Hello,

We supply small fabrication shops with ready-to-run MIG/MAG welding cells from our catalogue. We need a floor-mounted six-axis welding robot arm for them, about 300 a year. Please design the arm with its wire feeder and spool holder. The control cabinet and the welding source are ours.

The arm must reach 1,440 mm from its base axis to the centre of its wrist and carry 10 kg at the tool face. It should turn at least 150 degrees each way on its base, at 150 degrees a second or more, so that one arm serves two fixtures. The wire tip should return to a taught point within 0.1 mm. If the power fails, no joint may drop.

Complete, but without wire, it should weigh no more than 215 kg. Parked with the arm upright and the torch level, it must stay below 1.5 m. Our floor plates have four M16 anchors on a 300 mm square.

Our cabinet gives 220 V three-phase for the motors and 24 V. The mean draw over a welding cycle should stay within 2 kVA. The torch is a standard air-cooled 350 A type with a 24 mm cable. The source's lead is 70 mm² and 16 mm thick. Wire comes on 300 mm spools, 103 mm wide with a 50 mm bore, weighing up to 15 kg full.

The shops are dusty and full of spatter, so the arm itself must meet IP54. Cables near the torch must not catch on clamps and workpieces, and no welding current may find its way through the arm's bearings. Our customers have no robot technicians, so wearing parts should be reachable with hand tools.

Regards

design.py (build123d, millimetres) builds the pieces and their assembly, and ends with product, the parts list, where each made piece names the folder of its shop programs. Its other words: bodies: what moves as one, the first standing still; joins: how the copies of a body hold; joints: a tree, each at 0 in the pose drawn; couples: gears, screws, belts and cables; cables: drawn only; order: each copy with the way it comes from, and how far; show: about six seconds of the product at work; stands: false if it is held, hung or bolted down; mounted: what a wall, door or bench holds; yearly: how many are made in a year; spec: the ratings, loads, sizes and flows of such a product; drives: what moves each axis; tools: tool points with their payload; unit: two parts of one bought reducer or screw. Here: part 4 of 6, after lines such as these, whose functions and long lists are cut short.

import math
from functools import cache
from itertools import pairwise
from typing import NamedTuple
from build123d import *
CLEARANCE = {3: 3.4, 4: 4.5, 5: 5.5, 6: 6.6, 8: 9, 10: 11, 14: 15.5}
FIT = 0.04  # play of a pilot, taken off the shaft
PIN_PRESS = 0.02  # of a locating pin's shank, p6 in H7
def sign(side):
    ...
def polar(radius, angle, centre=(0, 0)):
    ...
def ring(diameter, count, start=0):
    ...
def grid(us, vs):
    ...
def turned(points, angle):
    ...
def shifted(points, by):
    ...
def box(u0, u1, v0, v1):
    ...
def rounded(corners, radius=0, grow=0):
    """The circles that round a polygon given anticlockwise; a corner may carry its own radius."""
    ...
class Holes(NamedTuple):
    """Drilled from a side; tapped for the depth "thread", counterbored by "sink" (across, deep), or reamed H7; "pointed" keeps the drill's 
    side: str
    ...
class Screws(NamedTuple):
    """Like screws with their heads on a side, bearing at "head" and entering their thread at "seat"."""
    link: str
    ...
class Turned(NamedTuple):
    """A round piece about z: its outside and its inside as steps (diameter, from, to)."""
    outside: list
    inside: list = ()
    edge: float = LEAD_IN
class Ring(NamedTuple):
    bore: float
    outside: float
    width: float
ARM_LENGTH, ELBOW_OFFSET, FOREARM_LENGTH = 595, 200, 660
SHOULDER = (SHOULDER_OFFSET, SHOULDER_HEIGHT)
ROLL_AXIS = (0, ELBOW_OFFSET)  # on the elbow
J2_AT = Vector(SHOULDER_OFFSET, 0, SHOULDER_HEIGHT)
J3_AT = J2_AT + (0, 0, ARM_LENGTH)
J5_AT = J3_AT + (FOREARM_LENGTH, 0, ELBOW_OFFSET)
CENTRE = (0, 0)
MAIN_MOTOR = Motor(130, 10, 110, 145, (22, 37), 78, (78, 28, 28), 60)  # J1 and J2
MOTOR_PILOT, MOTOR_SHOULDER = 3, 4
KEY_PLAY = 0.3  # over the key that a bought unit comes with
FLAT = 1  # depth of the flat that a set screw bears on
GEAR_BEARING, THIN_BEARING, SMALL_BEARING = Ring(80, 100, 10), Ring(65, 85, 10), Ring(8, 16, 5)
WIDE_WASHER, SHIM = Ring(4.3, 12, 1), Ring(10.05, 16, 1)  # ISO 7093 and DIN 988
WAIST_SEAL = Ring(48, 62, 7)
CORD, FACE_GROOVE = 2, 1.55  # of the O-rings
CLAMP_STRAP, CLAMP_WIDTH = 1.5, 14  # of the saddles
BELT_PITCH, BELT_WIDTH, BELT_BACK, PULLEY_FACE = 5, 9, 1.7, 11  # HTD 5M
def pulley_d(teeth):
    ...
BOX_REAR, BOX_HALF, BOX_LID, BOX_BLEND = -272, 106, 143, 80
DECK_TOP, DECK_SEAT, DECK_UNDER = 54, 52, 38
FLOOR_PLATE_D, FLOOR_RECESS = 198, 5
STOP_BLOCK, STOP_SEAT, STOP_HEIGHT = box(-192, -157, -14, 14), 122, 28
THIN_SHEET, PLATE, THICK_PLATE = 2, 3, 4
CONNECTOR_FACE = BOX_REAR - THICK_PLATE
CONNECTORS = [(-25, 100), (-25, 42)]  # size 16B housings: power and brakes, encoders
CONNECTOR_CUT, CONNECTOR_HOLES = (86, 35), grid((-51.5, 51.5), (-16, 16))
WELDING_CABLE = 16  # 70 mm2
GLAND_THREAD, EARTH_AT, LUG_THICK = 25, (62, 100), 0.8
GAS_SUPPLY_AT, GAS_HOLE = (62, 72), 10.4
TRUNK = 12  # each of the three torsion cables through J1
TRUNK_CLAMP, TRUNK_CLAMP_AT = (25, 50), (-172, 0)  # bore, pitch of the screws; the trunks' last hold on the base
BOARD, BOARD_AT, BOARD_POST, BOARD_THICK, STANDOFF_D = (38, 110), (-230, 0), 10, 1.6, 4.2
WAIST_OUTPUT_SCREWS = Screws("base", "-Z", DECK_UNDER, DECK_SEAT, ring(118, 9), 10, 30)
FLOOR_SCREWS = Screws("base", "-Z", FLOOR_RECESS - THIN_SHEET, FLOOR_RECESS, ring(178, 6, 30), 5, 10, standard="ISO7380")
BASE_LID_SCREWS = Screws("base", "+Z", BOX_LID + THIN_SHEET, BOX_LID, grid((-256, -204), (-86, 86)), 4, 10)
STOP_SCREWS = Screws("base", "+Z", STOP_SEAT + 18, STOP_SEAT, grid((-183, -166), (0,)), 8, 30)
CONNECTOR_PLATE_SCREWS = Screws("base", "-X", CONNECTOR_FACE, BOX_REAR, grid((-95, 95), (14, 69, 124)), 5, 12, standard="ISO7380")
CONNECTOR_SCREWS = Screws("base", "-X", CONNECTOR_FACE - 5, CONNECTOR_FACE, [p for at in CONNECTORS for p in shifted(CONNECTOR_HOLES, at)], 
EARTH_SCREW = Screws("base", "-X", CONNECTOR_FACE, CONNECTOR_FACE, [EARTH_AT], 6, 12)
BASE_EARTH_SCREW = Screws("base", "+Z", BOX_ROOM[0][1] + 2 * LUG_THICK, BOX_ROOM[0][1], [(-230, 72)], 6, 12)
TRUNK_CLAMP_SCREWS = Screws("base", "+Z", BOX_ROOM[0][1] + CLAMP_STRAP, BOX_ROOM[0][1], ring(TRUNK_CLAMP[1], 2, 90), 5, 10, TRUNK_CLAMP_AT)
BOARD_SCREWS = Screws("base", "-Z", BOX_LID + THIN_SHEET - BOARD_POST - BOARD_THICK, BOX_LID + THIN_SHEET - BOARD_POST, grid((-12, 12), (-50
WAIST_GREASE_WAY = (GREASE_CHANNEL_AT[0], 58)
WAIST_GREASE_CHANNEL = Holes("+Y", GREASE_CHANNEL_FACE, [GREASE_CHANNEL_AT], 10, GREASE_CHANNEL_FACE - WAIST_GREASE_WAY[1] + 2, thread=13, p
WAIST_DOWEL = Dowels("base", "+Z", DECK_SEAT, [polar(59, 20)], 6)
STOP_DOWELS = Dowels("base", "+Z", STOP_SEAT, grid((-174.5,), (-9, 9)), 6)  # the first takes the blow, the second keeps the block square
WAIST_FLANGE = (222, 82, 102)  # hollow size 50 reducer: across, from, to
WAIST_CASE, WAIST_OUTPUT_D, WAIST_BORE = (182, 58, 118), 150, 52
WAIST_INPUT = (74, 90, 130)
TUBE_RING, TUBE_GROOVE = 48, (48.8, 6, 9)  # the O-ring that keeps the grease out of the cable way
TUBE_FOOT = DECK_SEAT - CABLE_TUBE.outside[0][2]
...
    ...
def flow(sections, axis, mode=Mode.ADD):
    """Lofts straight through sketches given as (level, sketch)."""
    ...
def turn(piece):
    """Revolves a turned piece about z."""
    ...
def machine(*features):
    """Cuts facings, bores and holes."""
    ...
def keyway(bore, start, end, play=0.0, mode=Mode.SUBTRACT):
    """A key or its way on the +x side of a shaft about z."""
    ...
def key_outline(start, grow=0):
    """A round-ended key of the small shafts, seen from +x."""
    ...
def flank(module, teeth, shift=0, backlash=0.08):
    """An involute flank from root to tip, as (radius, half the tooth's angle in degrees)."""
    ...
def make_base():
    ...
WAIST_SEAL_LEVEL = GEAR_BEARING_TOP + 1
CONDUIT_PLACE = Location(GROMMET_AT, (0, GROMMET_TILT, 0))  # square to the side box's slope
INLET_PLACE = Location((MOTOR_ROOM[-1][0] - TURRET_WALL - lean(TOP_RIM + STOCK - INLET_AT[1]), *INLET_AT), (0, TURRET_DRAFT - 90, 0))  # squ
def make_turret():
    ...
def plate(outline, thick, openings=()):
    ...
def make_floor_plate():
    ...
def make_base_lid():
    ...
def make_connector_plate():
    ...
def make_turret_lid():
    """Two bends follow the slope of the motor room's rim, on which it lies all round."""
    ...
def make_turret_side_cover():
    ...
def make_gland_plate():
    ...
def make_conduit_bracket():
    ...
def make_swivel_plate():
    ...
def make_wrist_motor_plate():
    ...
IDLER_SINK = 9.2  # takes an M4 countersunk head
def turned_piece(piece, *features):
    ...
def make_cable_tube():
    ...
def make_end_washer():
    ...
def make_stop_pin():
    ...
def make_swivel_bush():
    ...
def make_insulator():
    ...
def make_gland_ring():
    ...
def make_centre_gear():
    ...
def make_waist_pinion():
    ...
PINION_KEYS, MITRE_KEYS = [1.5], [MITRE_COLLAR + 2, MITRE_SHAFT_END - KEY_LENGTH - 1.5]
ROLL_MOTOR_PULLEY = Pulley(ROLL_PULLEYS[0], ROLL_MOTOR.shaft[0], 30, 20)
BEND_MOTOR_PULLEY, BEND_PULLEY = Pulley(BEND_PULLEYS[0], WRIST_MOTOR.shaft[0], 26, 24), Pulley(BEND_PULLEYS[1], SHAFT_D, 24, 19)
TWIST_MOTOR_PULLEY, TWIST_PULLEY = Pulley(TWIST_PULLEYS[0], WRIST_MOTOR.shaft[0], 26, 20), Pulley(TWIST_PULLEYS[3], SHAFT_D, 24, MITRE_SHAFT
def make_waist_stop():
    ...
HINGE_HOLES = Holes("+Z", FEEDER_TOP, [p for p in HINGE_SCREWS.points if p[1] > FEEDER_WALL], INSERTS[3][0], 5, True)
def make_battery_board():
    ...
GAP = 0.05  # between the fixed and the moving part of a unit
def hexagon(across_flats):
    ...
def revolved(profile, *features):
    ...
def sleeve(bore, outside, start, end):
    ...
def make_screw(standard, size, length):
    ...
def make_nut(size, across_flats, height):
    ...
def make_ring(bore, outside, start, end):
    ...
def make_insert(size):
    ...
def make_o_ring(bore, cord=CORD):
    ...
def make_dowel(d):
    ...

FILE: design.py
def make_diamond_pin(d):
    """Its shank is pressed in; its head slides, and bears only on two lands, toward +y and -y."""
    with BuildPart() as part:
        turn(Turned([(d + PIN_PRESS, 0, d), (d - FIT, d, 2 * d)], [], d / 10))
        for out in (1, -1):
            cut(wrap([(out * d / 3, 0), (0, -0.7 * d), (out * d, -0.7 * d), (out * d, 0.7 * d), (0, 0.7 * d)][::out]), "Z", d, 2 * d)
    return part.part


def make_washer(size):
    return make_ring(size.bore, size.outside, 0, size.width)


def make_key():
    """A parallel key along z, lying in the +x side of a shaft."""
    with BuildPart() as part:
        prism(wrap(key_outline(0, -0.01)), "X", SHAFT_D / 2 - KEYSEAT_DEPTH, KEY_TOP)
    return part.part


@cache
def make_bearing_ring(size, outer):
    """One ring of a sealed bearing, standing on z = 0."""
    rib, w = (size.outside - size.bore) / 16, size.width
    race = size.bore / 2 + 2.6 * rib
    gap = GAP * outer
    line = [(race + gap, 0.3 * outer), (race + gap, w / 3 - gap), (race + rib + gap, w / 3 - gap), (race + rib + gap, 2 * w / 3 + gap), (race + gap, 2 * w / 3 + gap), (race + gap, w - 0.3 * outer)]
    edge = size.outside / 2 - 3 * rib
    seat = lambda r, inward: [(r + inward, 0), (r, 0.3), (r, w - 0.3), (r + inward, w)]
    return revolved([(edge, 0.3), (edge, 0), *seat(size.outside / 2, -0.3), (edge, w), (edge, w - 0.3), *line[::-1]] if outer else [*line, *seat(size.bore / 2, 0.3)[::-1]])


def motor_section(motor):
    """The section of the housing: round with cooling fins on the large motors, square with cut corners on the rest."""
    half = motor.frame / 2
    if motor is MAIN_MOTOR:
        return wrap([polar(r, 360 * k / 40 + a) for k in range(40) for r, a in ((half - 7, -2.5), (half, -1), (half, 1), (half - 7, 2.5))])
    notch = motor.circle / 2 / math.sqrt(2) - 5.5
    return wrap([p for a in (0, 90, 180, 270) for p in turned([(half, notch - 2), (notch, notch), (notch - 2, half)], a)])


def rotor_profile(motor, gap):
    """The rotor inside the stator housing: two journals and the magnets between them."""
    journal, length = motor.shaft[0] / 2 + 1.5 + gap, motor.lengths[0]
    return [(journal, MOTOR_SHOULDER), (journal, -12 + gap), (motor.rotor / 2 + 10 * gap, -12 + gap), (motor.rotor / 2 + 10 * gap, 8 - length - gap), (journal, 8 - length - gap), (journal, -length)]


def motor_screw_holes(motor):
    points = ring(motor.circle, 4, 45)
    return Holes("+Z", 0, points, {130: 9, 80: 5.5, 60: 4}[motor.frame], motor.flange, True)


@cache
def make_motor_stator(motor):
    half, length = motor.frame / 2, motor.lengths[0]
    with BuildPart() as part:
        prism(wrap(rounded(box(-half, half, -half, half), motor.frame / 6 if motor is MAIN_MOTOR else 6)), "Z", 0, -motor.flange)
        prism(motor_section(motor), "Z", -motor.flange, -length)
        pilot = (motor.pilot - FIT) / 2
        spin([(0, 0), (pilot, 0), (pilot, MOTOR_PILOT - 1), (pilot - 1, MOTOR_PILOT), (0, MOTOR_PILOT)])
        spin([(0, -length), *rotor_profile(motor, GAP)[::-1], (0, MOTOR_SHOULDER)], mode=Mode.SUBTRACT)
        machine(motor_screw_holes(motor))
        if motor.frame > 60:
            spin(sleeve(motor.pilot + 2.4, motor.pilot + 7.6, -FACE_GROOVE, 0), mode=Mode.SUBTRACT)
    return part.part


@cache
def make_motor_rotor(motor):
    (shaft, out), (stator, brake, _) = motor.shaft, motor.lengths
    with BuildPart() as part:
        spin([(0, -stator - brake - 8), (4, -stator - brake - 8), (4, -stator), *rotor_profile(motor, 0)[::-1], (shaft / 2, MOTOR_SHOULDER), (shaft / 2, out - 0.5), (shaft / 2 - 0.5, out), (0, out)])
        keyway(shaft, MOTOR_SHOULDER + 3, out - 3, KEY_PLAY, Mode.ADD)
        if motor.frame > 60:
            machine(Holes("+Z", out, [CENTRE], 6, 16))
    return part.part


@cache
def make_motor_brake(motor):
    stator, brake, _ = motor.lengths
    with BuildPart() as part:
        prism(motor_section(motor), "Z", -stator, -stator - brake)
        if motor is MAIN_MOTOR:  # a smooth band between the two rows of fins
            prism(disc(motor.frame + 1), "Z", -stator, -stator - brake / 2)
        cut(disc(motor.rotor), "Z", -stator, -stator - 1)
        cut(disc(10), "Z", -stator, -stator - brake)
    return part.part


@cache
def make_motor_encoder(motor):
    """The encoder's cap, with the socket for the motor's leads on +x."""
    stator, brake, cap = motor.lengths
    start, r = -stator - brake, motor.encoder / 2
    with BuildPart() as part:
        spin([(0, start - cap), (r, start - cap, 3), (r, start), (0, start)])
        prism(wrap(rounded(box(0, min(r + 16, motor.frame / 2 - 1), -11, 11), 2)), "Z", start, start - cap + 4)
        cut(disc(10), "Z", start, start - 10)
    return part.part


def spigot_with_groove(diameter, start, end):
    """A reducer's pilot from start to end, with the groove of its O-ring."""
    r, middle, out = diameter / 2 - FIT / 2, (start + end) / 2, math.copysign(1.3, end - start)
    return [(r, start), (r, middle - out), (r - 1.6, middle - out), (r - 1.6, middle + out), (r, middle + out), (r, end)]


def carrier_line(radius, start, end, gap=0):
    low, high = start + (end - start) / 4 - gap, end - (end - start) / 4 + gap
    return [(radius + gap, start), (radius + gap, low), (radius + 2.5 + gap, low), (radius + 2.5 + gap, high), (radius + gap, high), (radius + gap, end)]


def make_waist_reducer_case():
    (flange, under, over), (case, low, high) = WAIST_FLANGE, WAIST_CASE
    profile = [(case / 2, low), (case / 2, under), (flange / 2, under), (flange / 2, over), *spigot_with_groove(case, over, high), *carrier_line(WAIST_OUTPUT_D / 2, low, high, GAP)[::-1]]
    return revolved(profile, WAIST_CASE_SCREWS.cleared())


def make_waist_reducer_output():
    r, (sun, start, _) = WAIST_OUTPUT_D / 2, WAIST_INPUT
    profile = [(WAIST_BORE / 2, DECK_SEAT + 1.5), (WAIST_BORE / 2 + 0.6, DECK_SEAT), (r - FIT / 2, DECK_SEAT), (r - FIT / 2, WAIST_CASE[1]), *carrier_line(r, *WAIST_CASE[1:]), *carrier_line(sun / 2, start, WAIST_CASE[2], GAP)[::-1], (WAIST_BORE / 2, start)]
    return revolved(profile, WAIST_OUTPUT_SCREWS.tapped()._replace(thread=0), WAIST_DOWEL.holes("-Z"), Holes("-Z", DECK_SEAT, [WAIST_GREASE_WAY], 8, WAIST_CASE[2] - DECK_SEAT, True))

def make_waist_reducer_input():
    sun, start, end = WAIST_INPUT
    profile = [(WAIST_BORE / 2, start + 0.5), (sun / 2, start + 0.5), *carrier_line(sun / 2, start, WAIST_CASE[2])[1:], (sun / 2 - FIT / 2, WAIST_CASE[2]), (sun / 2 - FIT / 2, end), (WAIST_BORE / 2, end)]
    return revolved(profile, CENTRE_GEAR_SCREWS.tapped()._replace(thread=0))


def make_cycloid_case(size, screws):
    (flange, thick), (spigot, deep) = size.flange, size.spigot
    profile = [*spigot_with_groove(spigot, -deep, 0), (flange / 2, 0), (flange / 2, thick), (spigot / 2, thick), (spigot / 2, thick + 7), *carrier_line(size.output[0] / 2, -deep, thick + 7, GAP)[::-1]]
    return revolved(profile, screws.own("+Z", thick).cleared())


def cycloid_holes(size, screws):
    return screws.own("+Z", size.output[1] + screws.grip).tapped()._replace(thread=0)


def make_cycloid_output(size, screws, grease_way, dowels):
    (output, face), start, end = size.output, -size.spigot[1], size.flange[1] + 7
    profile = [(size.hub / 2 + 0.5, start), *carrier_line(output / 2, start, end), (output / 2 - FIT / 2, end), (output / 2 - FIT / 2, face), (13, face), (13, 0), (size.hub / 2 + 0.5, 0)]
    return revolved(profile, cycloid_holes(size, screws), Holes("+Z", face, [grease_way], 9, face - start, True), dowels.own("+Z", face))


def make_cycloid_input(size, motor):
    """The input gear, about the motor's flange: it is keyed on the shaft and drawn on by a screw."""
    shaft, out = motor.shaft
    with BuildPart() as part:
        spin([(shaft / 2 + 0.01, MOTOR_SHOULDER + 1), (shaft / 2 + 1, MOTOR_SHOULDER), (size.hub / 2, MOTOR_SHOULDER), (size.hub / 2, out + 4), (12.5, out + 4), (12.5, out + 28), (6, out + 28), (6, out + 12), (3.3, out + 12), (3.3, out), (shaft / 2 + 0.01, out)])
        keyway(shaft, MOTOR_SHOULDER, out)
    return part.part


def make_roll_reducer_case():
    (flange, thick), (spigot, deep) = ROLL_FLANGE, ROLL_SPIGOT
    profile = [(spigot / 2 - FIT / 2, -deep), (spigot / 2 - FIT / 2, 0), (flange / 2, 0), (flange / 2, thick), (59, thick), (59, thick + 9), (ROLL_OUTPUT[0] / 2 + 0.5, thick + 9), (ROLL_OUTPUT[0] / 2 + 0.5, thick), *carrier_line(48, -deep, thick, GAP)[::-1]]
    return revolved(profile, ROLL_CASE_SCREWS.own("+Z", thick).cleared())


ROLL_OUTPUT_HOLES = ROLL_OUTPUT_SCREWS.own("+Z", ROLL_OUTPUT[1] + ROLL_OUTPUT_SCREWS.grip).tapped()._replace(thread=0)


def make_roll_reducer_output():
    (output, face), start, end = ROLL_OUTPUT, -ROLL_SPIGOT[1], ROLL_FLANGE[1]
    profile = [*carrier_line(48, start, end), (48, end + 0.5), (output / 2 - FIT / 2, end + 0.5), (output / 2 - FIT / 2, face), (ROLL_BORE / 2, face), (ROLL_BORE / 2, end + 0.5), (30 + GAP, end + 0.5), *carrier_line(30, start, end, GAP)[::-1]]
    return revolved(profile, ROLL_OUTPUT_HOLES, ROLL_DOWEL.own("+Z", face))


def make_roll_wave_generator():
    (hub, start), end = ROLL_HUB, ROLL_FLANGE[1]
    with BuildPart() as part:
        spin([(ROLL_BORE / 2, start), (hub / 2 - FIT / 2, start), (hub / 2 - FIT / 2, -ROLL_SPIGOT[1]), *carrier_line(30, -ROLL_SPIGOT[1], end), (ROLL_BORE / 2, end)])
        keyway(hub, start + 2, start + 20, KEY_PLAY, Mode.ADD)
    return part.part


BEND_CUP, BEND_JOURNAL = BEND_OUTPUT[0] / 2, SHAFT_D / 2 + 2
BEND_OUTPUT_HOLES = Holes("-Z", -BEND_OUTPUT[1], BEND_OUTPUT_SCREWS.pattern, BEND_OUTPUT_SCREWS.size, 10)


def make_bend_reducer_case():
    """Circular spline, the outer ring of the crossed roller bearing, and the lid that carries the input shaft."""
    (flange, thick), (spigot, deep), (body, start, end) = BEND_FLANGE, BEND_SPIGOT, BEND_BODY
    outside = [(body / 2, start), (body / 2, -deep - 1), (spigot / 2 - FIT / 2, -deep), (spigot / 2 - FIT / 2, 0), (flange / 2, 0), (flange / 2, thick), (body / 2, thick), (body / 2, end)]
    inside = [*carrier_line(BEND_CUP, start, 0, GAP), (BEND_CUP + GAP, thick), *carrier_line(BEND_JOURNAL, thick, end, GAP)]
    return revolved(outside + inside[::-1], BEND_CASE_SCREWS.own("+Z", thick).cleared())


def make_bend_reducer_output():
    """The output flange with the flexspline's cup behind it."""
    face, start, rim, room = -BEND_OUTPUT[1], BEND_BODY[1], BEND_FLANGE[1] - 0.5, BEND_WAVE_D / 2 + GAP
    profile = [(0, face), (BEND_CUP - 0.5, face), (BEND_CUP - FIT / 2, face + 0.5), (BEND_CUP - FIT / 2, start), *carrier_line(BEND_CUP, start, 0), (BEND_CUP, rim), (room, rim), (room, face + 12), (0, face + 12)]
    return revolved(profile, BEND_OUTPUT_HOLES, BEND_DOWEL.own("-Z", face))


def make_bend_wave_generator():
    thick, shoulder, tip = BEND_FLANGE[1], OUTER_BELT + BEND_SEAT, SHAFT_END + BEND_SEAT
    with BuildPart() as part:
        spin([(0, 0), (BEND_WAVE_D / 2, 0), (BEND_WAVE_D / 2, thick - 1), (BEND_JOURNAL, thick - 1), *carrier_line(BEND_JOURNAL, thick, BEND_BODY[2])[1:-1], (BEND_JOURNAL, shoulder), (SHAFT_D / 2, shoulder), (SHAFT_D / 2, tip - 0.5), (SHAFT_D / 2 - 0.5, tip), (0, tip)])
        keyway(SHAFT_D, shoulder + 2, tip - 0.5, KEY_PLAY, Mode.ADD)
    return part.part


def make_mitre_gear():
    """Its cone's apex is the origin; a tooth stands on +x, over the keyway."""
    pitch, virtual = MITRE_MODULE * MITRE_TEETH / 2, MITRE_TEETH * math.sqrt(2)
    cone = pitch * math.sqrt(2)
    side = [(math.tan(math.pi / 4 + math.atan((r - MITRE_MODULE * virtual / 2) / cone)), a * math.sqrt(2)) for r, a in flank(MITRE_MODULE, virtual, backlash=MITRE_BACKLASH)]
    outline = [polar(r, 360 * k / MITRE_TEETH + a) for k in range(MITRE_TEETH) for r, a in [(r, -a) for r, a in side] + side[::-1]]
    toe, heel = 2 * pitch * (1 - MITRE_FACE / cone), 2 * pitch  # radius + z on the two end cones
    near, back, nose = 7, 17.5, SHIM.outside / 2
    with BuildPart() as part:
        flow([(z, wrap([(u * z, v * z) for u, v in outline])) for z in (near, back + 2)], "Z")
        spin([(0, MITRE_FRONT), (toe - MITRE_FRONT, MITRE_FRONT), (toe - near, near), (heel - near, near), (heel - back, back), (0, back)], mode=Mode.INTERSECT)
        spin([(0, back - 1), (MITRE_HUB / 2, back - 1), (MITRE_HUB / 2, MITRE_BACK - 2), (nose, MITRE_BACK - 2), (nose, MITRE_BACK), (0, MITRE_BACK)])
        cut(disc(SHAFT_D + 0.01), "Z", 0, MITRE_BACK)
        keyway(SHAFT_D, 0, MITRE_BACK)
    return part.part


def make_belt(first, second):
    """An HTD belt over two pulleys (u, v, teeth), with the teeth of its free runs."""
    wheels = [(u, v, pulley_d(teeth) / 2 + 0.02) for u, v, teeth in (first, second)]
    with BuildPart() as part:
        prism(wrap(wheels, BELT_BACK), "Z", 0, BELT_WIDTH)
        cut(wrap(wheels), "Z", 0, BELT_WIDTH)
        teeth = []
        for (u0, v0, r0), (u1, v1, r1), normal in zip(wheels, wheels[::-1], tangents(wheels)):
            start, end = Vector(u0, v0) + normal * r0, Vector(u1, v1) + normal * r1
            run, length = (end - start).normalized(), (end - start).length
            for s in range(16, int(length) - 15, BELT_PITCH):
                corners = [start + run * (s + a) - normal * b for a, b in ((-1.5, -0.5), (1.5, -0.5), (0.9, 2), (-0.9, 2))]
                teeth.append(wrap([(c.X, c.Y) for c in corners]))
        prism(teeth, "Z", 0, BELT_WIDTH)
    return part.part


POWER_POLES = [(4, grid((-34, -20), (-10.5, -3.5, 3.5, 10.5))), (2.5, grid(range(-4, 37, 10), (-10.5, -3.5, 3.5, 10.5)))]  # 40 A and 16 A
SIGNAL_POLES = [(3, grid(range(-35, 36, 10), (-8, 0, 8)))]  # 24 of the 72


def make_heavy_connector(lever, poles):
    """A size 16B bulkhead housing with its insert, and its locking lever swung by an angle."""
    with BuildPart() as part:
        prism(wrap(rounded(box(-56.5, 56.5, -21.5, 21.5), 4)), "Z", 0, 5)
        prism(wrap(rounded(box(-46.5, 46.5, -21.5, 21.5), 5)), "Z", 5, 29)
        cut(wrap(rounded(box(-42, 42, -17, 17), 3)), "Z", 16, 29)
        prism([disc(d, p) for d, points in poles for p in points], "Z", 16, 26)
        prism(wrap(rounded(box(-40, 40, -15, 15), 3)), "Z", 0, -16)
        cut([disc(4.5, p) for p in CONNECTOR_HOLES], "Z", 0, 5)
        arm = shifted(turned([(-7, -6), (7, -6), (24, 12), (24, 24), (13, 26), (9, 14), (1, 14), (-3, 24), (-12, 22)], -lever), (0, 18))
        for hand in (1, -1):
            prism(wrap(rounded(arm, 2)), "X", hand * 46, hand * 48)
        prism(wrap(rounded(shifted(turned(box(22.5, 26.5, 12, 26), -lever), (0, 18)), 1.5)), "X", -47, 47)
        for x in range(-30, 31, 20):  # ribs for the thumb
            prism(wrap(rounded(shifted(turned(box(25, 29, 14, 25), -lever), (0, 18)), 1.5)), "X", x - 3, x + 3)
    return part.part


def make_gland(thread, cable, stub):
    """A cable gland; its thread points to -z."""
    with BuildPart() as part:
        prism(hexagon(thread + 4), "Z", 0, 6)
        spin([(0, -stub), (thread / 2, -stub), (thread / 2, 6), (thread / 2 + 1.5, 8), (thread / 2 + 1.5, 20, 5), (0, 20)])
        cut(disc(cable + 1), "Z", -stub, 20)
    return part.part


def make_earth_lug():
    """A ring terminal, its barrel toward +x."""
    with BuildPart() as part:
        prism(wrap([(0, 0, 6), (14, 0, 3)]), "Z", 0, LUG_THICK)
        prism(disc(6, (0, 3.2)), "X", 11, 20)
        cut(disc(6.4), "Z", 0, LUG_THICK)
    return part.part


PLUG_LENGTH = 48


def make_round_plug(flange):
    """A circular socket with its plug in it; its thread points to -z."""
    with BuildPart() as part:
        spin([(0, -10), (PLUG_THREAD / 2, -10), (PLUG_THREAD / 2, 0), (15, 0), (15, 9), (16.5, 10), (16.5, 22), (14, 25), (13, 36), (10, PLUG_LENGTH), (0, PLUG_LENGTH)])
        prism(flange, "Z", 0, 4)
        cut([disc(2, p) for p in ring(33, 16)], "Z", 10, 22)
    return part.part


def make_plug_boot():
    return revolved([(4.5, PLUG_LENGTH), (8.5, PLUG_LENGTH), (6, PLUG_LENGTH + 18), (4.5, PLUG_LENGTH + 18)])


def make_sensor_plug():
    """An M12 socket with its plug in it; its thread points to -z."""
    with BuildPart() as part:
        prism(hexagon(15), "Z", 0, 4)
        spin([(0, -10), (SENSOR_THREAD / 2, -10), (SENSOR_THREAD / 2, 6), (7.5, 6), (7.5, 18), (6, 20), (4, 36), (0, 36)])
    return part.part


def make_welding_plug():
    """An insulated panel plug for a 70 mm2 cable's bayonet socket; its thread and its terminal stud point to -z."""
    stud, end = INLET_STUD[0] / 2, -INLET_STUB - INLET_STUD[1]
    return revolved([(0, end), (stud, end), (stud, -INLET_STUB), (GLAND_THREAD / 2, -INLET_STUB), (GLAND_THREAD / 2, 0), (17, 0), (17, 24), (13, 24), (13, 4), (6.5, 4), (6.5, 22, 1), (0, 22)])


def make_blanking_plug(hole, depth):
    r = hole / 2
    return revolved([(0, -depth), (r - 0.5, -depth), (r, 0.5 - depth), (r, 0), (r * 1.4, 0), (r * 1.4, 2.5, 1.5), (0, 2.5)])


def make_gas_coupling():
    with BuildPart() as part:
        prism(hexagon(15), "Z", 0, 7)
        spin([(0, -10), (5, -10), (5, 7), (7, 7), (7, 24), (4, 26), (0, 26)])
        cut(disc(5), "Z", -10, 26)
    return part.part


def make_harness_plug():
    """A keyed multi-pole plug and socket on a foot that two screws hold, with a cable clamp for the three trunks; the foot lies on z = 0."""
    with BuildPart() as part:
        prism(wrap(rounded(box(-24, 24, -9, 9), 3)), "Z", 0, 9)
        prism(wrap(rounded(box(-36, 36, -18, 18), 2)), "Z", 9, HARNESS_PLUG_HEIGHT)
        prism(wrap([(*p, TRUNK / 2 + 2.5) for p in TRUNK_GRIPS[::2]]), "Z", HARNESS_PLUG_HEIGHT, HARNESS_PLUG_HEIGHT + TRUNK_GRIP)
        cut([disc(TRUNK, p) for p in TRUNK_GRIPS], "Z", HARNESS_PLUG_HEIGHT, HARNESS_PLUG_HEIGHT + TRUNK_GRIP)
        cut([disc(5, p) for p in ring(36, 2)], "Z", 0, 9)
    return part.part


def make_grommet(bore, wall, hole=GROMMET_HOLE):
    """Drawn free: its barrel is squeezed in the hole, and its lip snaps out behind the wall."""
    r, flange = hole / 2 + 0.5, round(0.74 * hole)
    return revolved([(bore / 2, -wall - 3), (r - 1.5, -wall - 3), (r + 1, -wall), (r, -wall), (r, 0), (flange, 0), (flange, 4, 2), (bore / 2, 7, 2)])


def make_sealing_bush(bore):
    """Drawn free: its barrel is squeezed between conduit or tube and gland ring, its flange behind the ring in the cover's bore."""
    seat, start, end = GLAND_RING.inside[0]
    grip, barrel, flange = bore / 2 - 0.35, seat / 2 + (seat - bore) / 10, GLAND_RING.outside[0][0] / 2 + 0.9
    return revolved([(grip, start - 3), (flange - 1, start - 3), (flange, start - 2), (flange, start), (barrel, start), (barrel, end - 1), (seat / 2, end), (grip, end)])


def make_lead_clamp():
    """Grips the two wrist leads before they turn into the roll axis, with the signal lead and the gas hose."""
    return plate(disc(BULKHEAD_CABLE_HOLE[1]), 8, [*(disc(WRIST_LEAD, p) for p in LEAD_HOLES), *(disc(6, p) for p in turned(LEAD_HOLES, 90))])


@cache
def make_saddle_clamp(size):
    """A two-hole saddle over a conduit that runs along y; its feet lie on z = 0."""
    conduit, pitch = size
    r = conduit / 2
    with BuildPart() as part:
        prism(wrap([(-pitch / 2, 0, CLAMP_WIDTH / 2), (pitch / 2, 0, CLAMP_WIDTH / 2)]), "Z", 0, CLAMP_STRAP)
        prism(wrap([(-r - CLAMP_STRAP, 0), (r + CLAMP_STRAP, 0), (0, r, r + CLAMP_STRAP)]), "Y", -5, 5)
        cut(wrap([(-r, -1), (r, -1), (0, r, r)]), "Y", -CLAMP_WIDTH, CLAMP_WIDTH)
        cut([disc(CLEARANCE[5], p) for p in ring(pitch, 2)], "Z", 0, CLAMP_STRAP)
    return part.part


def make_buffer_pad():
    wide, high, thick = BUFFER_PAD
    with BuildPart() as part:
        prism(wrap(rounded(box(-wide / 2, wide / 2, -high / 2, high / 2), 4)), "Z", 0, thick)
        machine(BUFFER_PAD_SCREWS.own("+Z", BUFFER_PAD_SCREWS.grip).cleared(thick - BUFFER_PAD_SCREWS.grip)._replace(sink=(10.5, thick - BUFFER_PAD_SCREWS.grip)))
    return part.part


def make_hinge():
    with BuildPart() as part:
        prism(wrap(rounded(box(-HINGE_LENGTH / 2, HINGE_LENGTH / 2, -17, 17), 3)), "Z", 0, 3)
        prism(disc(8, (0, 5)), "X", -HINGE_LENGTH / 2, HINGE_LENGTH / 2)
        cut([disc(CLEARANCE[3], p) for p in grid((-12, 12), (-11, 11))], "Z", 0, 3)
    return part.part


DOOR_POST, COVER_POST = POST_SCREWS.seat - DOOR_SCREWS.seat, OUTER_COVER_SCREWS.seat - MOTOR_COVER_SCREWS.seat


def post_holes(length):
    return Holes("-Z", 0, [CENTRE], 4, 12), Holes("+Z", length, [CENTRE], 4, 12)


@cache
def make_post(length):
    with BuildPart() as part:
        prism(hexagon(8), "Z", 0, length)
        machine(*post_holes(length))
    return part.part


DRIVE_FACE, ROLL_R = FEEDER_WALL - CASE_SHEET, 15
FEED_ROLLS = [(DRIVE_AT[0] + dx, ELBOW_OFFSET + dz) for dx in (-24, 24) for dz in (-ROLL_R - 0.2, ROLL_R + 0.2)]


def make_wire_drive():
    """Four-roll wire drive: plate, gear motor, guides, pressure arms and their knobs."""
    x, z = DRIVE_AT
    with BuildPart() as part:
        prism(wrap(rounded(box(x - 64, x + 64, z - 34, z + 66), 8)), "Y", DRIVE_FACE, 12)
        prism(disc(DRIVE_HOLE - 4, DRIVE_AT), "Y", DRIVE_FACE, FEEDER_FAR - 8)
        for at in FEED_ROLLS:
            spin([(0, 12), (0, -11), (8, -11), (8, -6), (5, -6), (5, 6), (8, 6), (8, 12)], "Y", at)
        for hand in (1, -1):
            prism(wrap(rounded(box(x + hand * 53 - 10, x + hand * 53 + 10, z + 18, z + 38), 3)), "Y", 12, -10)
            prism(wrap(rounded(box(x + hand * 33 - 27, x + hand * 33 + 27, z + 60, z + 68), 3)), "Y", 12, -10)
            spin([(0, z + 68), (4, z + 68), (4, z + 74), (9, z + 74), (9, z + 98, 2), (0, z + 98)], "Z", (x + hand * 14, 0))
            cut(disc(12 if hand > 0 else 6, ROLL_AXIS), "X", x + hand * 43, x + hand * 64)
        machine(DRIVE_SCREWS.tapped()._replace(thread=0))
    return part.part


def make_feed_roll():
    return revolved([(5, -6), (ROLL_R, -6), (ROLL_R, -0.6), (ROLL_R - 0.6, 0), (ROLL_R, 0.6), (ROLL_R, 6), (5, 6)])


OUTLET_START, OUTLET_END, LUG_WASHER = DRIVE_AT[0] + 48, 3, Ring(17, 27, 1.5)
PLUG_PIN, PLUG_COLLAR, UNION_NUT = (10, 10), (14, 3), (21, 8, 14)  # across and long; the nut's flats, thread and length
PLUG_BODY, SWIVEL_END = (23, 18, 35), 52  # along the roll axis; plug and nut pass through the guide tube
BOOT_SPAN, BOOT_ARM = (FEEDER_FRONT + 6.2, SWIVEL_END + 3), (-40, -32)  # from the feeder's grommet to the torch cable; the arm's grip on the lug's sleeve
BOOT_ROOMS, BOOT_WALL = (16.5, 15.5), 2.5  # radii round the outlet and round the lug


def pin_section(play=0):
    r = PLUG_PIN[0] / 2 + play
    return (disc(2 * r) - wrap(box(r - FLAT, 2 * r, -r, r))).face()


def make_torch_outlet():
    """Brass outlet of the wire drive: its thread takes the welding lead's lug and the torch plug's union nut, and its socket is keyed by a flat."""
    shoulder, end = OUTLET_SHOULDER - OUTLET_START, OUTLET_END - OUTLET_START
    with BuildPart() as part:
        spin([(0, 0), (6, 0), (6, 15), (OUTLET_THREAD / 2, 15), (OUTLET_THREAD / 2, end - 1), (OUTLET_THREAD / 2 - 1, end), (0, end)])
        prism(hexagon(24), "Z", shoulder - 12, shoulder)
        cut(disc(3), "Z", 0, end)
        cut(pin_section(GAP), "Z", end, end - PLUG_PIN[1] - 0.5)
    return part.part


def make_welding_lug(stud):
    """A crimp lug for 70 mm2, its barrel toward +x."""
    barrel, start, end = LUG_BARREL
    with BuildPart() as part:
        prism(wrap([(0, 0, stud / 2 + 7), (22, 0, 8)]), "Z", 0, WELDING_LUG_THICK)
        prism(disc(barrel, (0, barrel / 2)), "X", start, end)
        cut(disc(stud + 1), "Z", 0, WELDING_LUG_THICK)
    return part.part


def make_torch_plug():
    """The standing half of the torch cable's rotary plug; the gas enters at the push-in port on +y."""
    (collar, thick), (body, start, end) = PLUG_COLLAR, PLUG_BODY
    outside = [(collar / 2, OUTLET_END), (collar / 2, OUTLET_END + thick), (5.5, OUTLET_END + thick), (5.5, start), (body / 2, start), (body / 2, end)]
    with BuildPart() as part:
        spin([(0, OUTLET_END), *outside, *carrier_line(5, end - 8, end, GAP)[::-1], (0, end - 8)])
        prism(pin_section(), "Z", OUTLET_END, OUTLET_END - PLUG_PIN[1])
        cut(disc(3), "Z", OUTLET_END - PLUG_PIN[1], end)
        cut(disc(6, (0, start + 4)), "Y", 0, body)
    return part.part


def make_union_nut():
    """Draws the plug's collar against the end of the outlet."""
    flats, thread, length = UNION_NUT
    with BuildPart() as part:
        prism(hexagon(flats), "Z", OUTLET_END - thread, OUTLET_END - thread + length)
        cut(disc(OUTLET_THREAD), "Z", OUTLET_END - thread, OUTLET_END + PLUG_COLLAR[1])
        cut(disc(11.2), "Z", OUTLET_END, OUTLET_END + length)
    return part.part


def make_torch_swivel():
    """The half that turns with the cable, without end: current, gas and the collision sensor's pair pass to it by sliding contacts and seals."""
    end = PLUG_BODY[2]
    return revolved([(1.5, end - 7.5), (5, end - 7.5), *carrier_line(5, end - 8, end)[1:-1], (5, end + 0.5), (TORCH_CABLE / 2, end + 0.5), (TORCH_CABLE / 2, SWIVEL_END), (1.5, SWIVEL_END)])


def make_outlet_boot():
    """Insulates outlet, lug and torch plug. Drawn closed: its slits run through the openings, so that it goes on over the leads."""
    (start, end), (tip, inner), (room, arm), wall = BOOT_SPAN, BOOT_ARM, BOOT_ROOMS, BOOT_WALL
    stud, grip, mouth = OUTLET_THREAD / 2, LUG_BARREL[0] / 2 + 1, TORCH_CABLE / 2 + 0.5
    rear, lug = OUTLET_SHOULDER - 13, (0, OUTLET_SHOULDER + LUG_BARREL[0] / 2)
    with BuildPart() as part:
        spin([(0, start), (stud + wall, start), (stud + wall, rear - wall), (room + wall, rear - wall), (room + wall, end), (0, end)])
        spin([(0, tip), (grip + wall, tip), (grip + wall, inner - wall), (arm + wall, inner - wall), (arm + wall, 0), (0, 0)], "X", lug)
        spin([(0, start), (stud, start), (stud, rear), (room, rear), (room, end - wall), (mouth, end - wall), (mouth, end), (0, end)], mode=Mode.SUBTRACT)
        spin([(0, tip), (grip, tip), (grip, inner), (arm, inner), (arm, 0), (0, 0)], "X", lug, Mode.SUBTRACT)
        cut(disc(12, (0, PLUG_BODY[1] + 4)), "Y", 0, room + wall + 1)  # for the gas hose
        cut(disc(8, (0, PLUG_BODY[1] + 8)), "Y", 0, -room - wall - 1)  # for the collision sensor's pair
    return part.part


def make_liner_sleeve(length, spigot=None):
    """A spigot, where it has one, has a flared mouth."""
    thick, pitch = SLEEVE_FLANGE
    with BuildPart() as part:
        prism(wrap(rounded(box(-pitch / 2 - 7, pitch / 2 + 7, -19, 19), 6)), "Z", 0, thick)
        spin([(6.5, 0), (17, 0), (17, length - 110), (15.5, length - 92), (15.5, length - 14), (12.5, length - 12), (12, length), (6.5, length)])
        cut(disc(13), "Z", 0, thick)
        cut([disc(CLEARANCE[5], p) for p in ring(pitch, 2)], "Z", 0, thick)
        if spigot:
            r, deep = spigot[0] / 2, spigot[1]
            spin([(r - 1, -deep), (r, -deep), (r, 0), (2, 0), (3, -deep / 2, 8)])
    return part.part


SPINDLE_HOLE = Holes("-Z", 0, [CENTRE], SPOOL_CENTRE_SCREW.size, 14)


def make_spool_spindle():
    with BuildPart() as part:
        spin([(0, 0), (46, 0), (46, 14), (12, 14), (12, 110), (17, 110), (17, 130), (0, 130)])
        for stud in SPOOL_STUDS:
            spin([(0, -STUD_LENGTH), (3.2, -STUD_LENGTH), (4, 0.8 - STUD_LENGTH), (4, 0), (0, 0)], "Z", stud)
        machine(SPINDLE_HOLE)
    return part.part


def make_spool_hub():
    """Takes a 300 mm spool on its 50 mm barrel; the ribbed nut holds the spool."""
    barrel, start, end = SPOOL_BARREL
    with BuildPart() as part:
        spin([(12 + GAP, 14 + GAP), (40, 14 + GAP), (40, start), (barrel / 2, start), (barrel / 2, end), (33, end), (33, end + 18, 3), (18, end + 18), (18, 110 - GAP), (12 + GAP, 110 - GAP)])
        prism([wrap(turned(box(30, 37, -2, 2), a)) for a in range(15, 360, 90)], "Z", end, end + 16)
    return part.part


def make_collision_sensor():
    """The set screws bear on the flat of its spigot, which clocks the neck."""
    (r, start), (_, end) = SENSOR[1:3]
    with BuildPart() as part:
        spin([(9, start), (r - FIT / 2, start), (r - FIT / 2, end), *SENSOR[3:-1], (9, SENSOR[-1][1])])
        cut(wrap(box(-r, FLAT - r, -r, r)), "Z", start + 4, end - 2)
    return part.part


def make_neck_nut():
    start, end, flats = NECK_NUT
    with BuildPart() as part:
        prism(wrap(ring(flats + 2, 12, 15)), "Z", start, end)
        spin([(0, end), (19, end), (15, end + 3), (15, end + 8), (11, end + 10), (11, NECK_START), (0, NECK_START)])
        cut(disc(NECK_D), "Z", start, NECK_START)
    return part.part


NOZZLE_PLACE = Location((0, 0, NECK_KNEE), (NECK_ANGLE, 0, 0))


def make_torch_neck():
    with BuildPart() as part:
        with BuildLine() as path:
            FilletPolyline((0, 0, NECK_NUT[0]), (0, 0, NECK_KNEE), (NOZZLE_PLACE * Pos(0, 0, NOZZLE_SPAN[0] + 16)).position, radius=NECK_RADIUS)
        with BuildSketch(Plane.XY.offset(NECK_NUT[0])):
            Circle(NECK_D / 2)
            Circle(3, mode=Mode.SUBTRACT)
        sweep(path=path.line)
    return part.part


def make_gas_nozzle():
    start, end = NOZZLE_SPAN
    return revolved([(NECK_D / 2, start), (NOZZLE_D / 2, start), (NOZZLE_D / 2, end - 1), (NOZZLE_D / 2 - 1, end), (7, end), (7, start + 17), (NECK_D / 2, start + 17)])


def make_contact_tip():
    start, end = NOZZLE_SPAN[0] + 16, NOZZLE_SPAN[1] + 1
    return revolved([(0.7, start - 8), (3, start - 8), (3, start), (5.5, start), (5.5, start + 22), (4, start + 24), (4, end - 5), (2.5, end), (0.7, end)])


# ---------------------------------------------------------------- where the pieces sit
ARM, ELBOW, FORE = Pos(J2_AT), Pos(J3_AT), Pos(J5_AT)
FRAMES = {**dict.fromkeys(("lower arm", "lower swivel", "upper swivel"), ARM), **dict.fromkeys(("elbow", "elbow rotor"), ELBOW), **dict.fromkeys(("forearm", "wrist", "mitre shaft", "twist pinion", "flange"), FORE)}
NEAR, FAR = "-Y", "+Y"
WAIST_MOTOR_PLACE = place("-Z", WAIST_MOTOR_SEAT, WAIST_MOTOR_AT, WAIST_MOTOR_ANGLE + 180)
WAIST_PINION_PLACE = place("+Z", GEAR_LEVEL, WAIST_MOTOR_AT, WAIST_MOTOR_ANGLE + 180)
SHOULDER_PLACE, SHOULDER_MOTOR_PLACE = place(NEAR, SHOULDER_SEAT, SHOULDER), place(NEAR, SHOULDER_MOTOR_SEAT, SHOULDER, 270)
ELBOW_PLACE, ELBOW_MOTOR_PLACE = ELBOW * place(NEAR, ELBOW_SEAT), ELBOW * place(NEAR, ELBOW_MOTOR_SEAT)
ROLL_PLACE, ROLL_MOTOR_PLACE = ELBOW * place("+X", ROLL_SEAT, ROLL_AXIS), ELBOW * place("-X", BULKHEAD[0], ROLL_MOTOR_AT)
WRIST_MOTOR_PLACES = [FORE * place(side, sign(side) * TRAY_FLOOR, at, 270) for side, at in WRIST_MOTORS.items()]
BEND_PLACE, IDLER_PLACE, TOOL_PLACE = FORE * place(NEAR, BEND_SEAT), FORE * place(FAR, INNER_BELT, IDLER_AT), FORE * place("+X", 0)
PINION_TURN = 180 / TWIST_PINION.teeth  # half a tooth, so that the teeth mesh
MITRE_TURN = PINION_TURN + 180 / MITRE_TEETH
PINION_PLACE, MITRE_PLACE = FORE * place("+X", 0, PINION_AT, PINION_TURN), FORE * place(FAR, 0, CENTRE, MITRE_TURN)
MITRE_PLACES = [PINION_PLACE, MITRE_PLACE * Pos(0, 0, PINION_AT[0])]
PINION_BEARING_PLACES, MITRE_BEARING_PLACE = [PINION_PLACE * Pos(0, 0, z) for z in PINION_BEARINGS], MITRE_PLACE * Pos(0, 0, MITRE_BEARING_LEVEL)
SMALL_BEARING_PLACES = [MITRE_PLACE * Pos(0, 0, CHAMBER_FLOOR), *(IDLER_PLACE * Pos(0, 0, z) for z in (0, IDLER_PULLEY.inside[-1][1]))]
THIN_BEARING_PLACES = [ELBOW * place("+X", BULKHEAD[0], ROLL_AXIS), FORE * place(FAR, TRUNNION_BEARING_LEVEL)]
TORCH_END_PLACE, LUG_PLACE = ELBOW * place("+X", 0, ROLL_AXIS), ELBOW * place("+X", OUTLET_SHOULDER, ROLL_AXIS, 180)
PULLEYS = {
    "Roll motor pulley": (ROLL_MOTOR_PULLEY, ELBOW * place("-X", ROLL_BELT_LEVEL + PULLEY_FACE, ROLL_MOTOR_AT)),
    "Bend motor pulley": (BEND_MOTOR_PULLEY, FORE * place(FAR, -OUTER_BELT - PULLEY_FACE, WRIST_MOTORS[NEAR], 270)),
    "Bend pulley": (BEND_PULLEY, FORE * place(NEAR, -OUTER_BELT)),
    "Twist motor pulley": (TWIST_MOTOR_PULLEY, FORE * place(FAR, INNER_BELT, WRIST_MOTORS[FAR], 270)),
    "Twist pulley": (TWIST_PULLEY, MITRE_PLACE * Pos(0, 0, OUTER_BELT)),
}
SET_SCREW_PLACES = [
    *(at * place("+X", size.key_top + 6, hole.points[0]) for size, at in PULLEYS.values() for hole in size.set_screws),
    *(TOOL_PLACE * place("-X", FLAT - SENSOR[1][0] - 6, (0, z)) for z in TORCH_SET_SCREWS),
]
KEY_PLACES = [PINION_PLACE * Pos(0, 0, PINION_START + PINION_KEYS[0]), *(MITRE_PLACE * Pos(0, 0, z) for z in MITRE_KEYS)]
FILL_PLUG_PLACES = [ARM * place(port.side, port.level, port.points[0]) for port in GREASE_PORTS]
PLUGGED_PORTS = [(Pos(), WAIST_GREASE_PORTS), (Pos(), SHOULDER_VENT), (ELBOW, ELBOW_VENT), (Pos(), WAIST_GREASE_CHANNEL), *((FORE, port) for port in WRIST_GREASE_PORTS)]
GREASE_PLUG_PLACES = [frame * place(port.side, port.level, p) for frame, port in PLUGGED_PORTS for p in port.points]
HUB_SEAL_LEVELS = [face - FACE_GROOVE + CORD / 2 for face in (SHOULDER_FACE, ELBOW_FACE)]
PORT_RING_PLACES = [*(ARM * place(NEAR, level, port.points[0]) for level, port in zip(HUB_SEAL_LEVELS, GREASE_PORTS)), place("+Z", DECK_SEAT - FACE_GROOVE + CORD / 2, WAIST_GREASE_WAY)]

DOWELS = [WAIST_DOWEL, STOP_DOWELS, *ARM_DOWELS, ROLL_DOWEL, BEND_DOWEL, TORCH_DOWEL]
DOWEL_PLACES = {
    name: [FRAMES.get(s.link, Pos()) * place(s.side, s.level - sign(s.side) * s.d, at, math.degrees(math.atan2(v, u))) for s in DOWELS if s.piece == name for at, (u, v) in zip(s.points, s.pattern)]
    for name in ("Dowel", "Large diamond pin", "Small diamond pin")
}
WIDE_WASHER_PLACES = [FRAMES[s.link] * place(s.side, s.head - sign(s.side) * WIDE_WASHER.width, p) for s in (ROLL_BEARING_SCREWS, PINION_BEARING_SCREWS, PINION_END_SCREW, MITRE_END_SCREW) for p in s.points]
STUD_PLACES = [place(NEAR, SPOOL_PAD_FACE, p) for p in shifted(SPOOL_STUDS, SPOOL_AT)]
HARNESS_PLUG_PLACE, INLET_LUG_PLACE = place(FAR, SIDE_BOX_FACE, TURRET_PLUG_SCREWS.centre, COVER_CLAMP_TILT), INLET_PLACE * place("-Z", -INLET_STUB, CENTRE, 270)
GAS_SEATS = [(place("-X", CONNECTOR_FACE, GAS_SUPPLY_AT), THICK_PLATE), (ELBOW * place("-X", REAR_RING_SEAT, REAR_GAS_AT), CAP_WALL), *((ELBOW * place("+X", FEEDER_FRONT, p), CASE_SHEET) for p in (GAS_INLET, GAS_OUTLET))]
NUT_PLACES = [*(ELBOW * place("+X", FEEDER_SLEEVE_SCREWS.seat, p) for p in FEEDER_SLEEVE_SCREWS.points), *(place(FAR, SIDE_BOX_FACE, p) for p in COVER_CLAMP_SCREWS.points), *(ELBOW * place(FAR, RAIL_SCREWS.seat, p) for p in RAIL_SCREWS.points)]
EARTH_PLACES = [place("+X", BOX_REAR, EARTH_AT, 180), place("+Z", BASE_EARTH_SCREW.seat, BASE_EARTH_SCREW.points[0])]
DOOR_HINGE_SCREWS = HINGE_SCREWS._replace(pattern=[p for p in HINGE_SCREWS.points if p[1] < FEEDER_WALL])
CASE_HINGE_SCREWS = HINGE_SCREWS._replace(pattern=HINGE_HOLES.points)
IDLER_FOOT_SCREW = Screws("forearm", NEAR, TRAY_FLOOR + IDLER_SINK / 2 - 1.12 * 4, IDLER_SEAT, [IDLER_AT], 4, 10, standard="ISO10642")

SCREWS = [
    WAIST_OUTPUT_SCREWS, FLOOR_SCREWS, BASE_LID_SCREWS, STOP_SCREWS, CONNECTOR_PLATE_SCREWS, CONNECTOR_SCREWS, EARTH_SCREW, BASE_EARTH_SCREW, BOARD_SCREWS,
    WAIST_CASE_SCREWS, CENTRE_GEAR_SCREWS, WAIST_MOTOR_SCREWS, WAIST_PINION_SCREW, STOP_PIN_SCREW, TOP_LID_SCREWS, REAR_LID_SCREWS,
    SIDE_COVER_SCREWS, GLAND_PLATE_SCREWS, TURRET_PLUG_SCREWS, COVER_CLAMP_SCREWS, SHOULDER_CASE_SCREWS, SHOULDER_MOTOR_SCREWS,
    SHOULDER_INPUT_SCREW, SHOULDER_OUTPUT_SCREWS, ELBOW_OUTPUT_SCREWS, *BRACKET_SCREWS, *LARGE_CLAMP_SCREWS, ARM_CLAMP_SCREWS,
    BUFFER_PAD_SCREWS, ELBOW_CASE_SCREWS, ELBOW_MOTOR_SCREWS, ELBOW_INPUT_SCREW, BUFFER_SCREWS, SIDE_CAP_SCREWS, REAR_CAP_SCREWS,
    SIDE_RING_SCREWS, REAR_RING_SCREWS, ROLL_CASE_SCREWS, ROLL_PLATE_SCREWS, ROLL_MOTOR_SCREWS, ROLL_OUTPUT_SCREWS,
    *COVER_SCREWS.values(), *BELLY_SCREWS.values(), *WRIST_PLATE_SCREWS.values(), *WRIST_MOTOR_SCREWS.values(), BEND_CASE_SCREWS,
    BEND_OUTPUT_SCREWS, IDLER_PLATE_SCREWS, IDLER_FOOT_SCREW, IDLER_END_SCREW, TRUNNION_SCREWS, RING_SCREWS, CAP_RING_SCREWS,
    FLANGE_SCREWS, TORCH_SCREWS, SHELF_SCREWS, INSULATOR_SCREWS, FEEDER_SCREWS, DRIVE_SCREWS, MOTOR_COVER_SCREWS, OUTER_COVER_SCREWS, POST_SCREWS,
    DOOR_SCREWS, DOOR_HINGE_SCREWS, CASE_HINGE_SCREWS, FEEDER_SLEEVE_SCREWS, SPOOL_BRACKET_SCREWS, SPOOL_CENTRE_SCREW,
    SPOOL_SLEEVE_SCREWS, *SWIVEL_SCREWS, ROLL_BEARING_SCREWS, PINION_BEARING_SCREWS, PINION_END_SCREW, MITRE_END_SCREW,
    CABLE_BRACKET_SCREWS, CABLE_CLAMP_SCREWS, RAIL_SCREWS, DOOR_TOP_SCREW, TRUNK_CLAMP_SCREWS,
]
SCREW_NAMES = {"ISO4762": "Cap screw", "ISO7380": "Button screw", "ISO10642": "Countersunk screw"}


def kind(screws):
    """The arm shakes, so every screw is bought with a nylon patch (DIN 267-28), which is safe on ABS and PC."""
    return f"{SCREW_NAMES[screws.standard]} M{screws.size}x{screws.length}, lock patch"


def all_screws(name):
    """Every screw of one size, in its place."""
    return [FRAMES.get(s.link, Pos()) * place(s.side, s.head, p) * make_screw(s.standard, s.size, s.length) for s in SCREWS if kind(s).split(",")[0] == name for p in s.points]


if __name__ == "__main__":
    gland_ring, bracket, wrist_plate, swivel_plate, swivel_bush = make_gland_ring(), make_conduit_bracket(), make_wrist_motor_plate(), make_swivel_plate(), make_swivel_bush()
    gas_coupling, mitre_gear, key, blank = make_gas_coupling(), make_mitre_gear(), make_key(), make_blanking_plug(BLANK_HOLE, 4)
    buffer, insulator, hinge, feed_roll = turned_piece(BUFFER), make_insulator(), make_hinge(), make_feed_roll()
    standoff, large_insert, small_insert = make_ring(3, STANDOFF_D, 0, BOARD_POST), make_insert(4), make_insert(3)
    guard_spacer, wide_washer, stud_washer, shim = (make_washer(size) for size in (GUARD_SPACER, WIDE_WASHER, STUD_WASHER, SHIM))
    dowel, large_pin, small_pin = make_dowel(STOP_DOWELS.d), make_diamond_pin(WAIST_DOWEL.d), make_diamond_pin(TORCH_DOWEL.d)
    assembly = Compound(children=[
        Pos() * make_base(),  # Base-1
        Pos(0, 0, FLOOR_RECESS - THIN_SHEET) * make_floor_plate(),  # Floor plate-1
        Pos(0, 0, BOX_LID) * make_base_lid(),  # Base lid-1
        *[place("-Z", BOX_LID + THIN_SHEET, p) * standoff for p in BOARD_SCREWS.points],  # Standoff
        place("-Z", BOARD_SCREWS.seat, BOARD_AT) * make_battery_board(),  # Battery board-1
        place("+X", CONNECTOR_FACE) * make_connector_plate(),  # Connector plate-1
        place("-X", CONNECTOR_FACE, CONNECTORS[0], 180) * make_heavy_connector(0, POWER_POLES),  # Power connector-1
        place("-X", CONNECTOR_FACE, CONNECTORS[1], 180) * make_heavy_connector(-75, SIGNAL_POLES),  # Encoder connector-1
        place("+Z", TRUNK_CLAMP_SCREWS.seat, TRUNK_CLAMP_AT, 90) * make_saddle_clamp(TRUNK_CLAMP),  # Trunk clamp-1
        INLET_PLACE * make_welding_plug(),  # Welding plug-1
        INLET_LUG_PLACE * make_welding_lug(INLET_STUD[0]),  # Inlet lug-1
        INLET_LUG_PLACE * Pos(0, 0, WELDING_LUG_THICK) * make_washer(INLET_WASHER),  # Inlet lock washer-1
        INLET_LUG_PLACE * Pos(0, 0, WELDING_LUG_THICK + INLET_WASHER.width) * make_nut(INLET_STUD[0], 16, 8),  # Inlet nut-1
        place(NEAR, GLAND_PLATE_SCREWS.head, GLAND_AT) * make_gland(GLAND_THREAD, WELDING_CABLE, 9),  # Cable gland-1
        place(NEAR, MOTOR_ROOM_FACE + 5, GLAND_AT) * make_nut(GLAND_THREAD, 30, 5),  # Gland nut-1
        *[at * make_ring(6.4, 11, 0, LUG_THICK) for at in EARTH_PLACES],  # Earth lock washer
        *[at * Pos(0, 0, LUG_THICK) * make_earth_lug() for at in EARTH_PLACES],  # Earth lug
        *[at * gas_coupling for at, _ in GAS_SEATS],  # Gas coupling
        *[at * Pos(0, 0, -thick - 5) * make_nut(10, 16, 5) for at, thick in GAS_SEATS],  # Gas coupling nut
        place("+X", BOX_REAR + 2 * LUG_THICK, EARTH_AT) * make_nut(6, 10, 5.2),  # Earth nut-1
        Pos(0, 0, STOP_SEAT) * make_waist_stop(),  # Waist stop-1
        *[at * dowel for at in DOWEL_PLACES["Dowel"]],  # Dowel
        *[at * large_pin for at in DOWEL_PLACES["Large diamond pin"]],  # Large diamond pin
        *[at * small_pin for at in DOWEL_PLACES["Small diamond pin"]],  # Small diamond pin
        Pos(0, 0, TUBE_FOOT) * make_cable_tube(),  # Cable tube-1
        Pos(0, 0, TUBE_FOOT + sum(TUBE_GROOVE[1:]) / 2) * make_o_ring(TUBE_RING),  # Tube O-ring-1
        Pos() * make_waist_reducer_output(),  # Waist reducer output-1
        Pos() * make_waist_reducer_case(),  # Waist reducer case-1
        Pos() * make_waist_reducer_input(),  # Waist reducer input-1
        Pos(0, 0, (WAIST_FLANGE[2] + WAIST_CASE[2]) / 2) * make_o_ring(WAIST_CASE[0] - 3),  # Waist O-ring-1
        Pos(0, 0, GEAR_LEVEL) * make_centre_gear(),  # Centre gear-1
        Pos(0, 0, GEAR_BEARING_LEVEL) * make_bearing_ring(GEAR_BEARING, False),  # Gear bearing inner ring-1
        Pos(0, 0, GEAR_BEARING_LEVEL) * make_bearing_ring(GEAR_BEARING, True),  # Gear bearing outer ring-1
        Pos(0, 0, WAIST_SEAL_LEVEL) * make_ring(WAIST_SEAL.bore, WAIST_SEAL.outside, 0, WAIST_SEAL.width),  # Waist lip seal-1
        Pos() * make_turret(),  # Turret-1
        *[at * make_motor_stator(MAIN_MOTOR) for at in (WAIST_MOTOR_PLACE, SHOULDER_MOTOR_PLACE)],  # Main motor stator
        *[at * make_motor_rotor(MAIN_MOTOR) for at in (WAIST_MOTOR_PLACE, SHOULDER_MOTOR_PLACE)],  # Main motor rotor
        *[at * make_motor_brake(MAIN_MOTOR) for at in (WAIST_MOTOR_PLACE, SHOULDER_MOTOR_PLACE)],  # Main motor brake
        *[at * make_motor_encoder(MAIN_MOTOR) for at in (WAIST_MOTOR_PLACE, SHOULDER_MOTOR_PLACE)],  # Main motor encoder
        *[at * Pos(0, 0, CORD / 2 - FACE_GROOVE) * make_o_ring(MAIN_MOTOR.pilot + 3) for at in (WAIST_MOTOR_PLACE, SHOULDER_MOTOR_PLACE)],  # Main motor O-ring
        WAIST_PINION_PLACE * make_waist_pinion(),  # Waist pinion-1
        place("+Z", WAIST_PINION_SCREW.head, WAIST_MOTOR_AT) * make_end_washer(),  # End washer-1
        place("+Z", DISC_UNDER, STOP_PIN_AT) * make_stop_pin(),  # Stop pin-1
        Pos(0, 0, TOP_RIM) * make_turret_lid(),  # Turret lid-1
        place(NEAR, SIDE_BOX_FACE) * make_turret_side_cover(),  # Turret side cover-1
        place(NEAR, MOTOR_ROOM_FACE) * make_gland_plate(),  # Gland plate-1
        HARNESS_PLUG_PLACE * make_harness_plug(),  # Harness plug-1
        CONDUIT_PLACE * make_grommet(CONDUIT, TURRET_WALL + 1.5),  # Conduit grommet-1
        ELBOW * place(FAR, STRUT_FAR, STRUT_CABLE_HOLE[0]) * make_grommet(8, ELBOW_WALL + 1),  # Lead grommet-1
        place(FAR, CORE_JOINT, SHOULDER_CABLE_HOLE[0]) * make_grommet(10, CORE_JOINT - UPRIGHT_NEAR),  # Shoulder lead grommet-1
        ELBOW * place(FAR, SOCKET_PAD_FACE, SOCKET_WINDOW[0]) * make_blanking_plug(SOCKET_WINDOW[1], 9),  # Socket window plug-1
        ELBOW * place("+X", BULKHEAD[0], BULKHEAD_CABLE_HOLE[0]) * make_lead_clamp(),  # Lead clamp-1
        place(NEAR, SIDE_BOX_FACE - PLATE, COVER_CLAMP_AT, COVER_CLAMP_TILT) * make_saddle_clamp(SMALL_CLAMP),  # Small saddle clamp-1
        ARM * place(NEAR, ARM_PAD_FACE, ARM_PADS[0]) * make_saddle_clamp(SMALL_CLAMP),  # Small saddle clamp-2
        ARM * place(NEAR, ARM_PAD_FACE, ARM_PADS[1]) * make_saddle_clamp(SMALL_CLAMP),  # Small saddle clamp-3
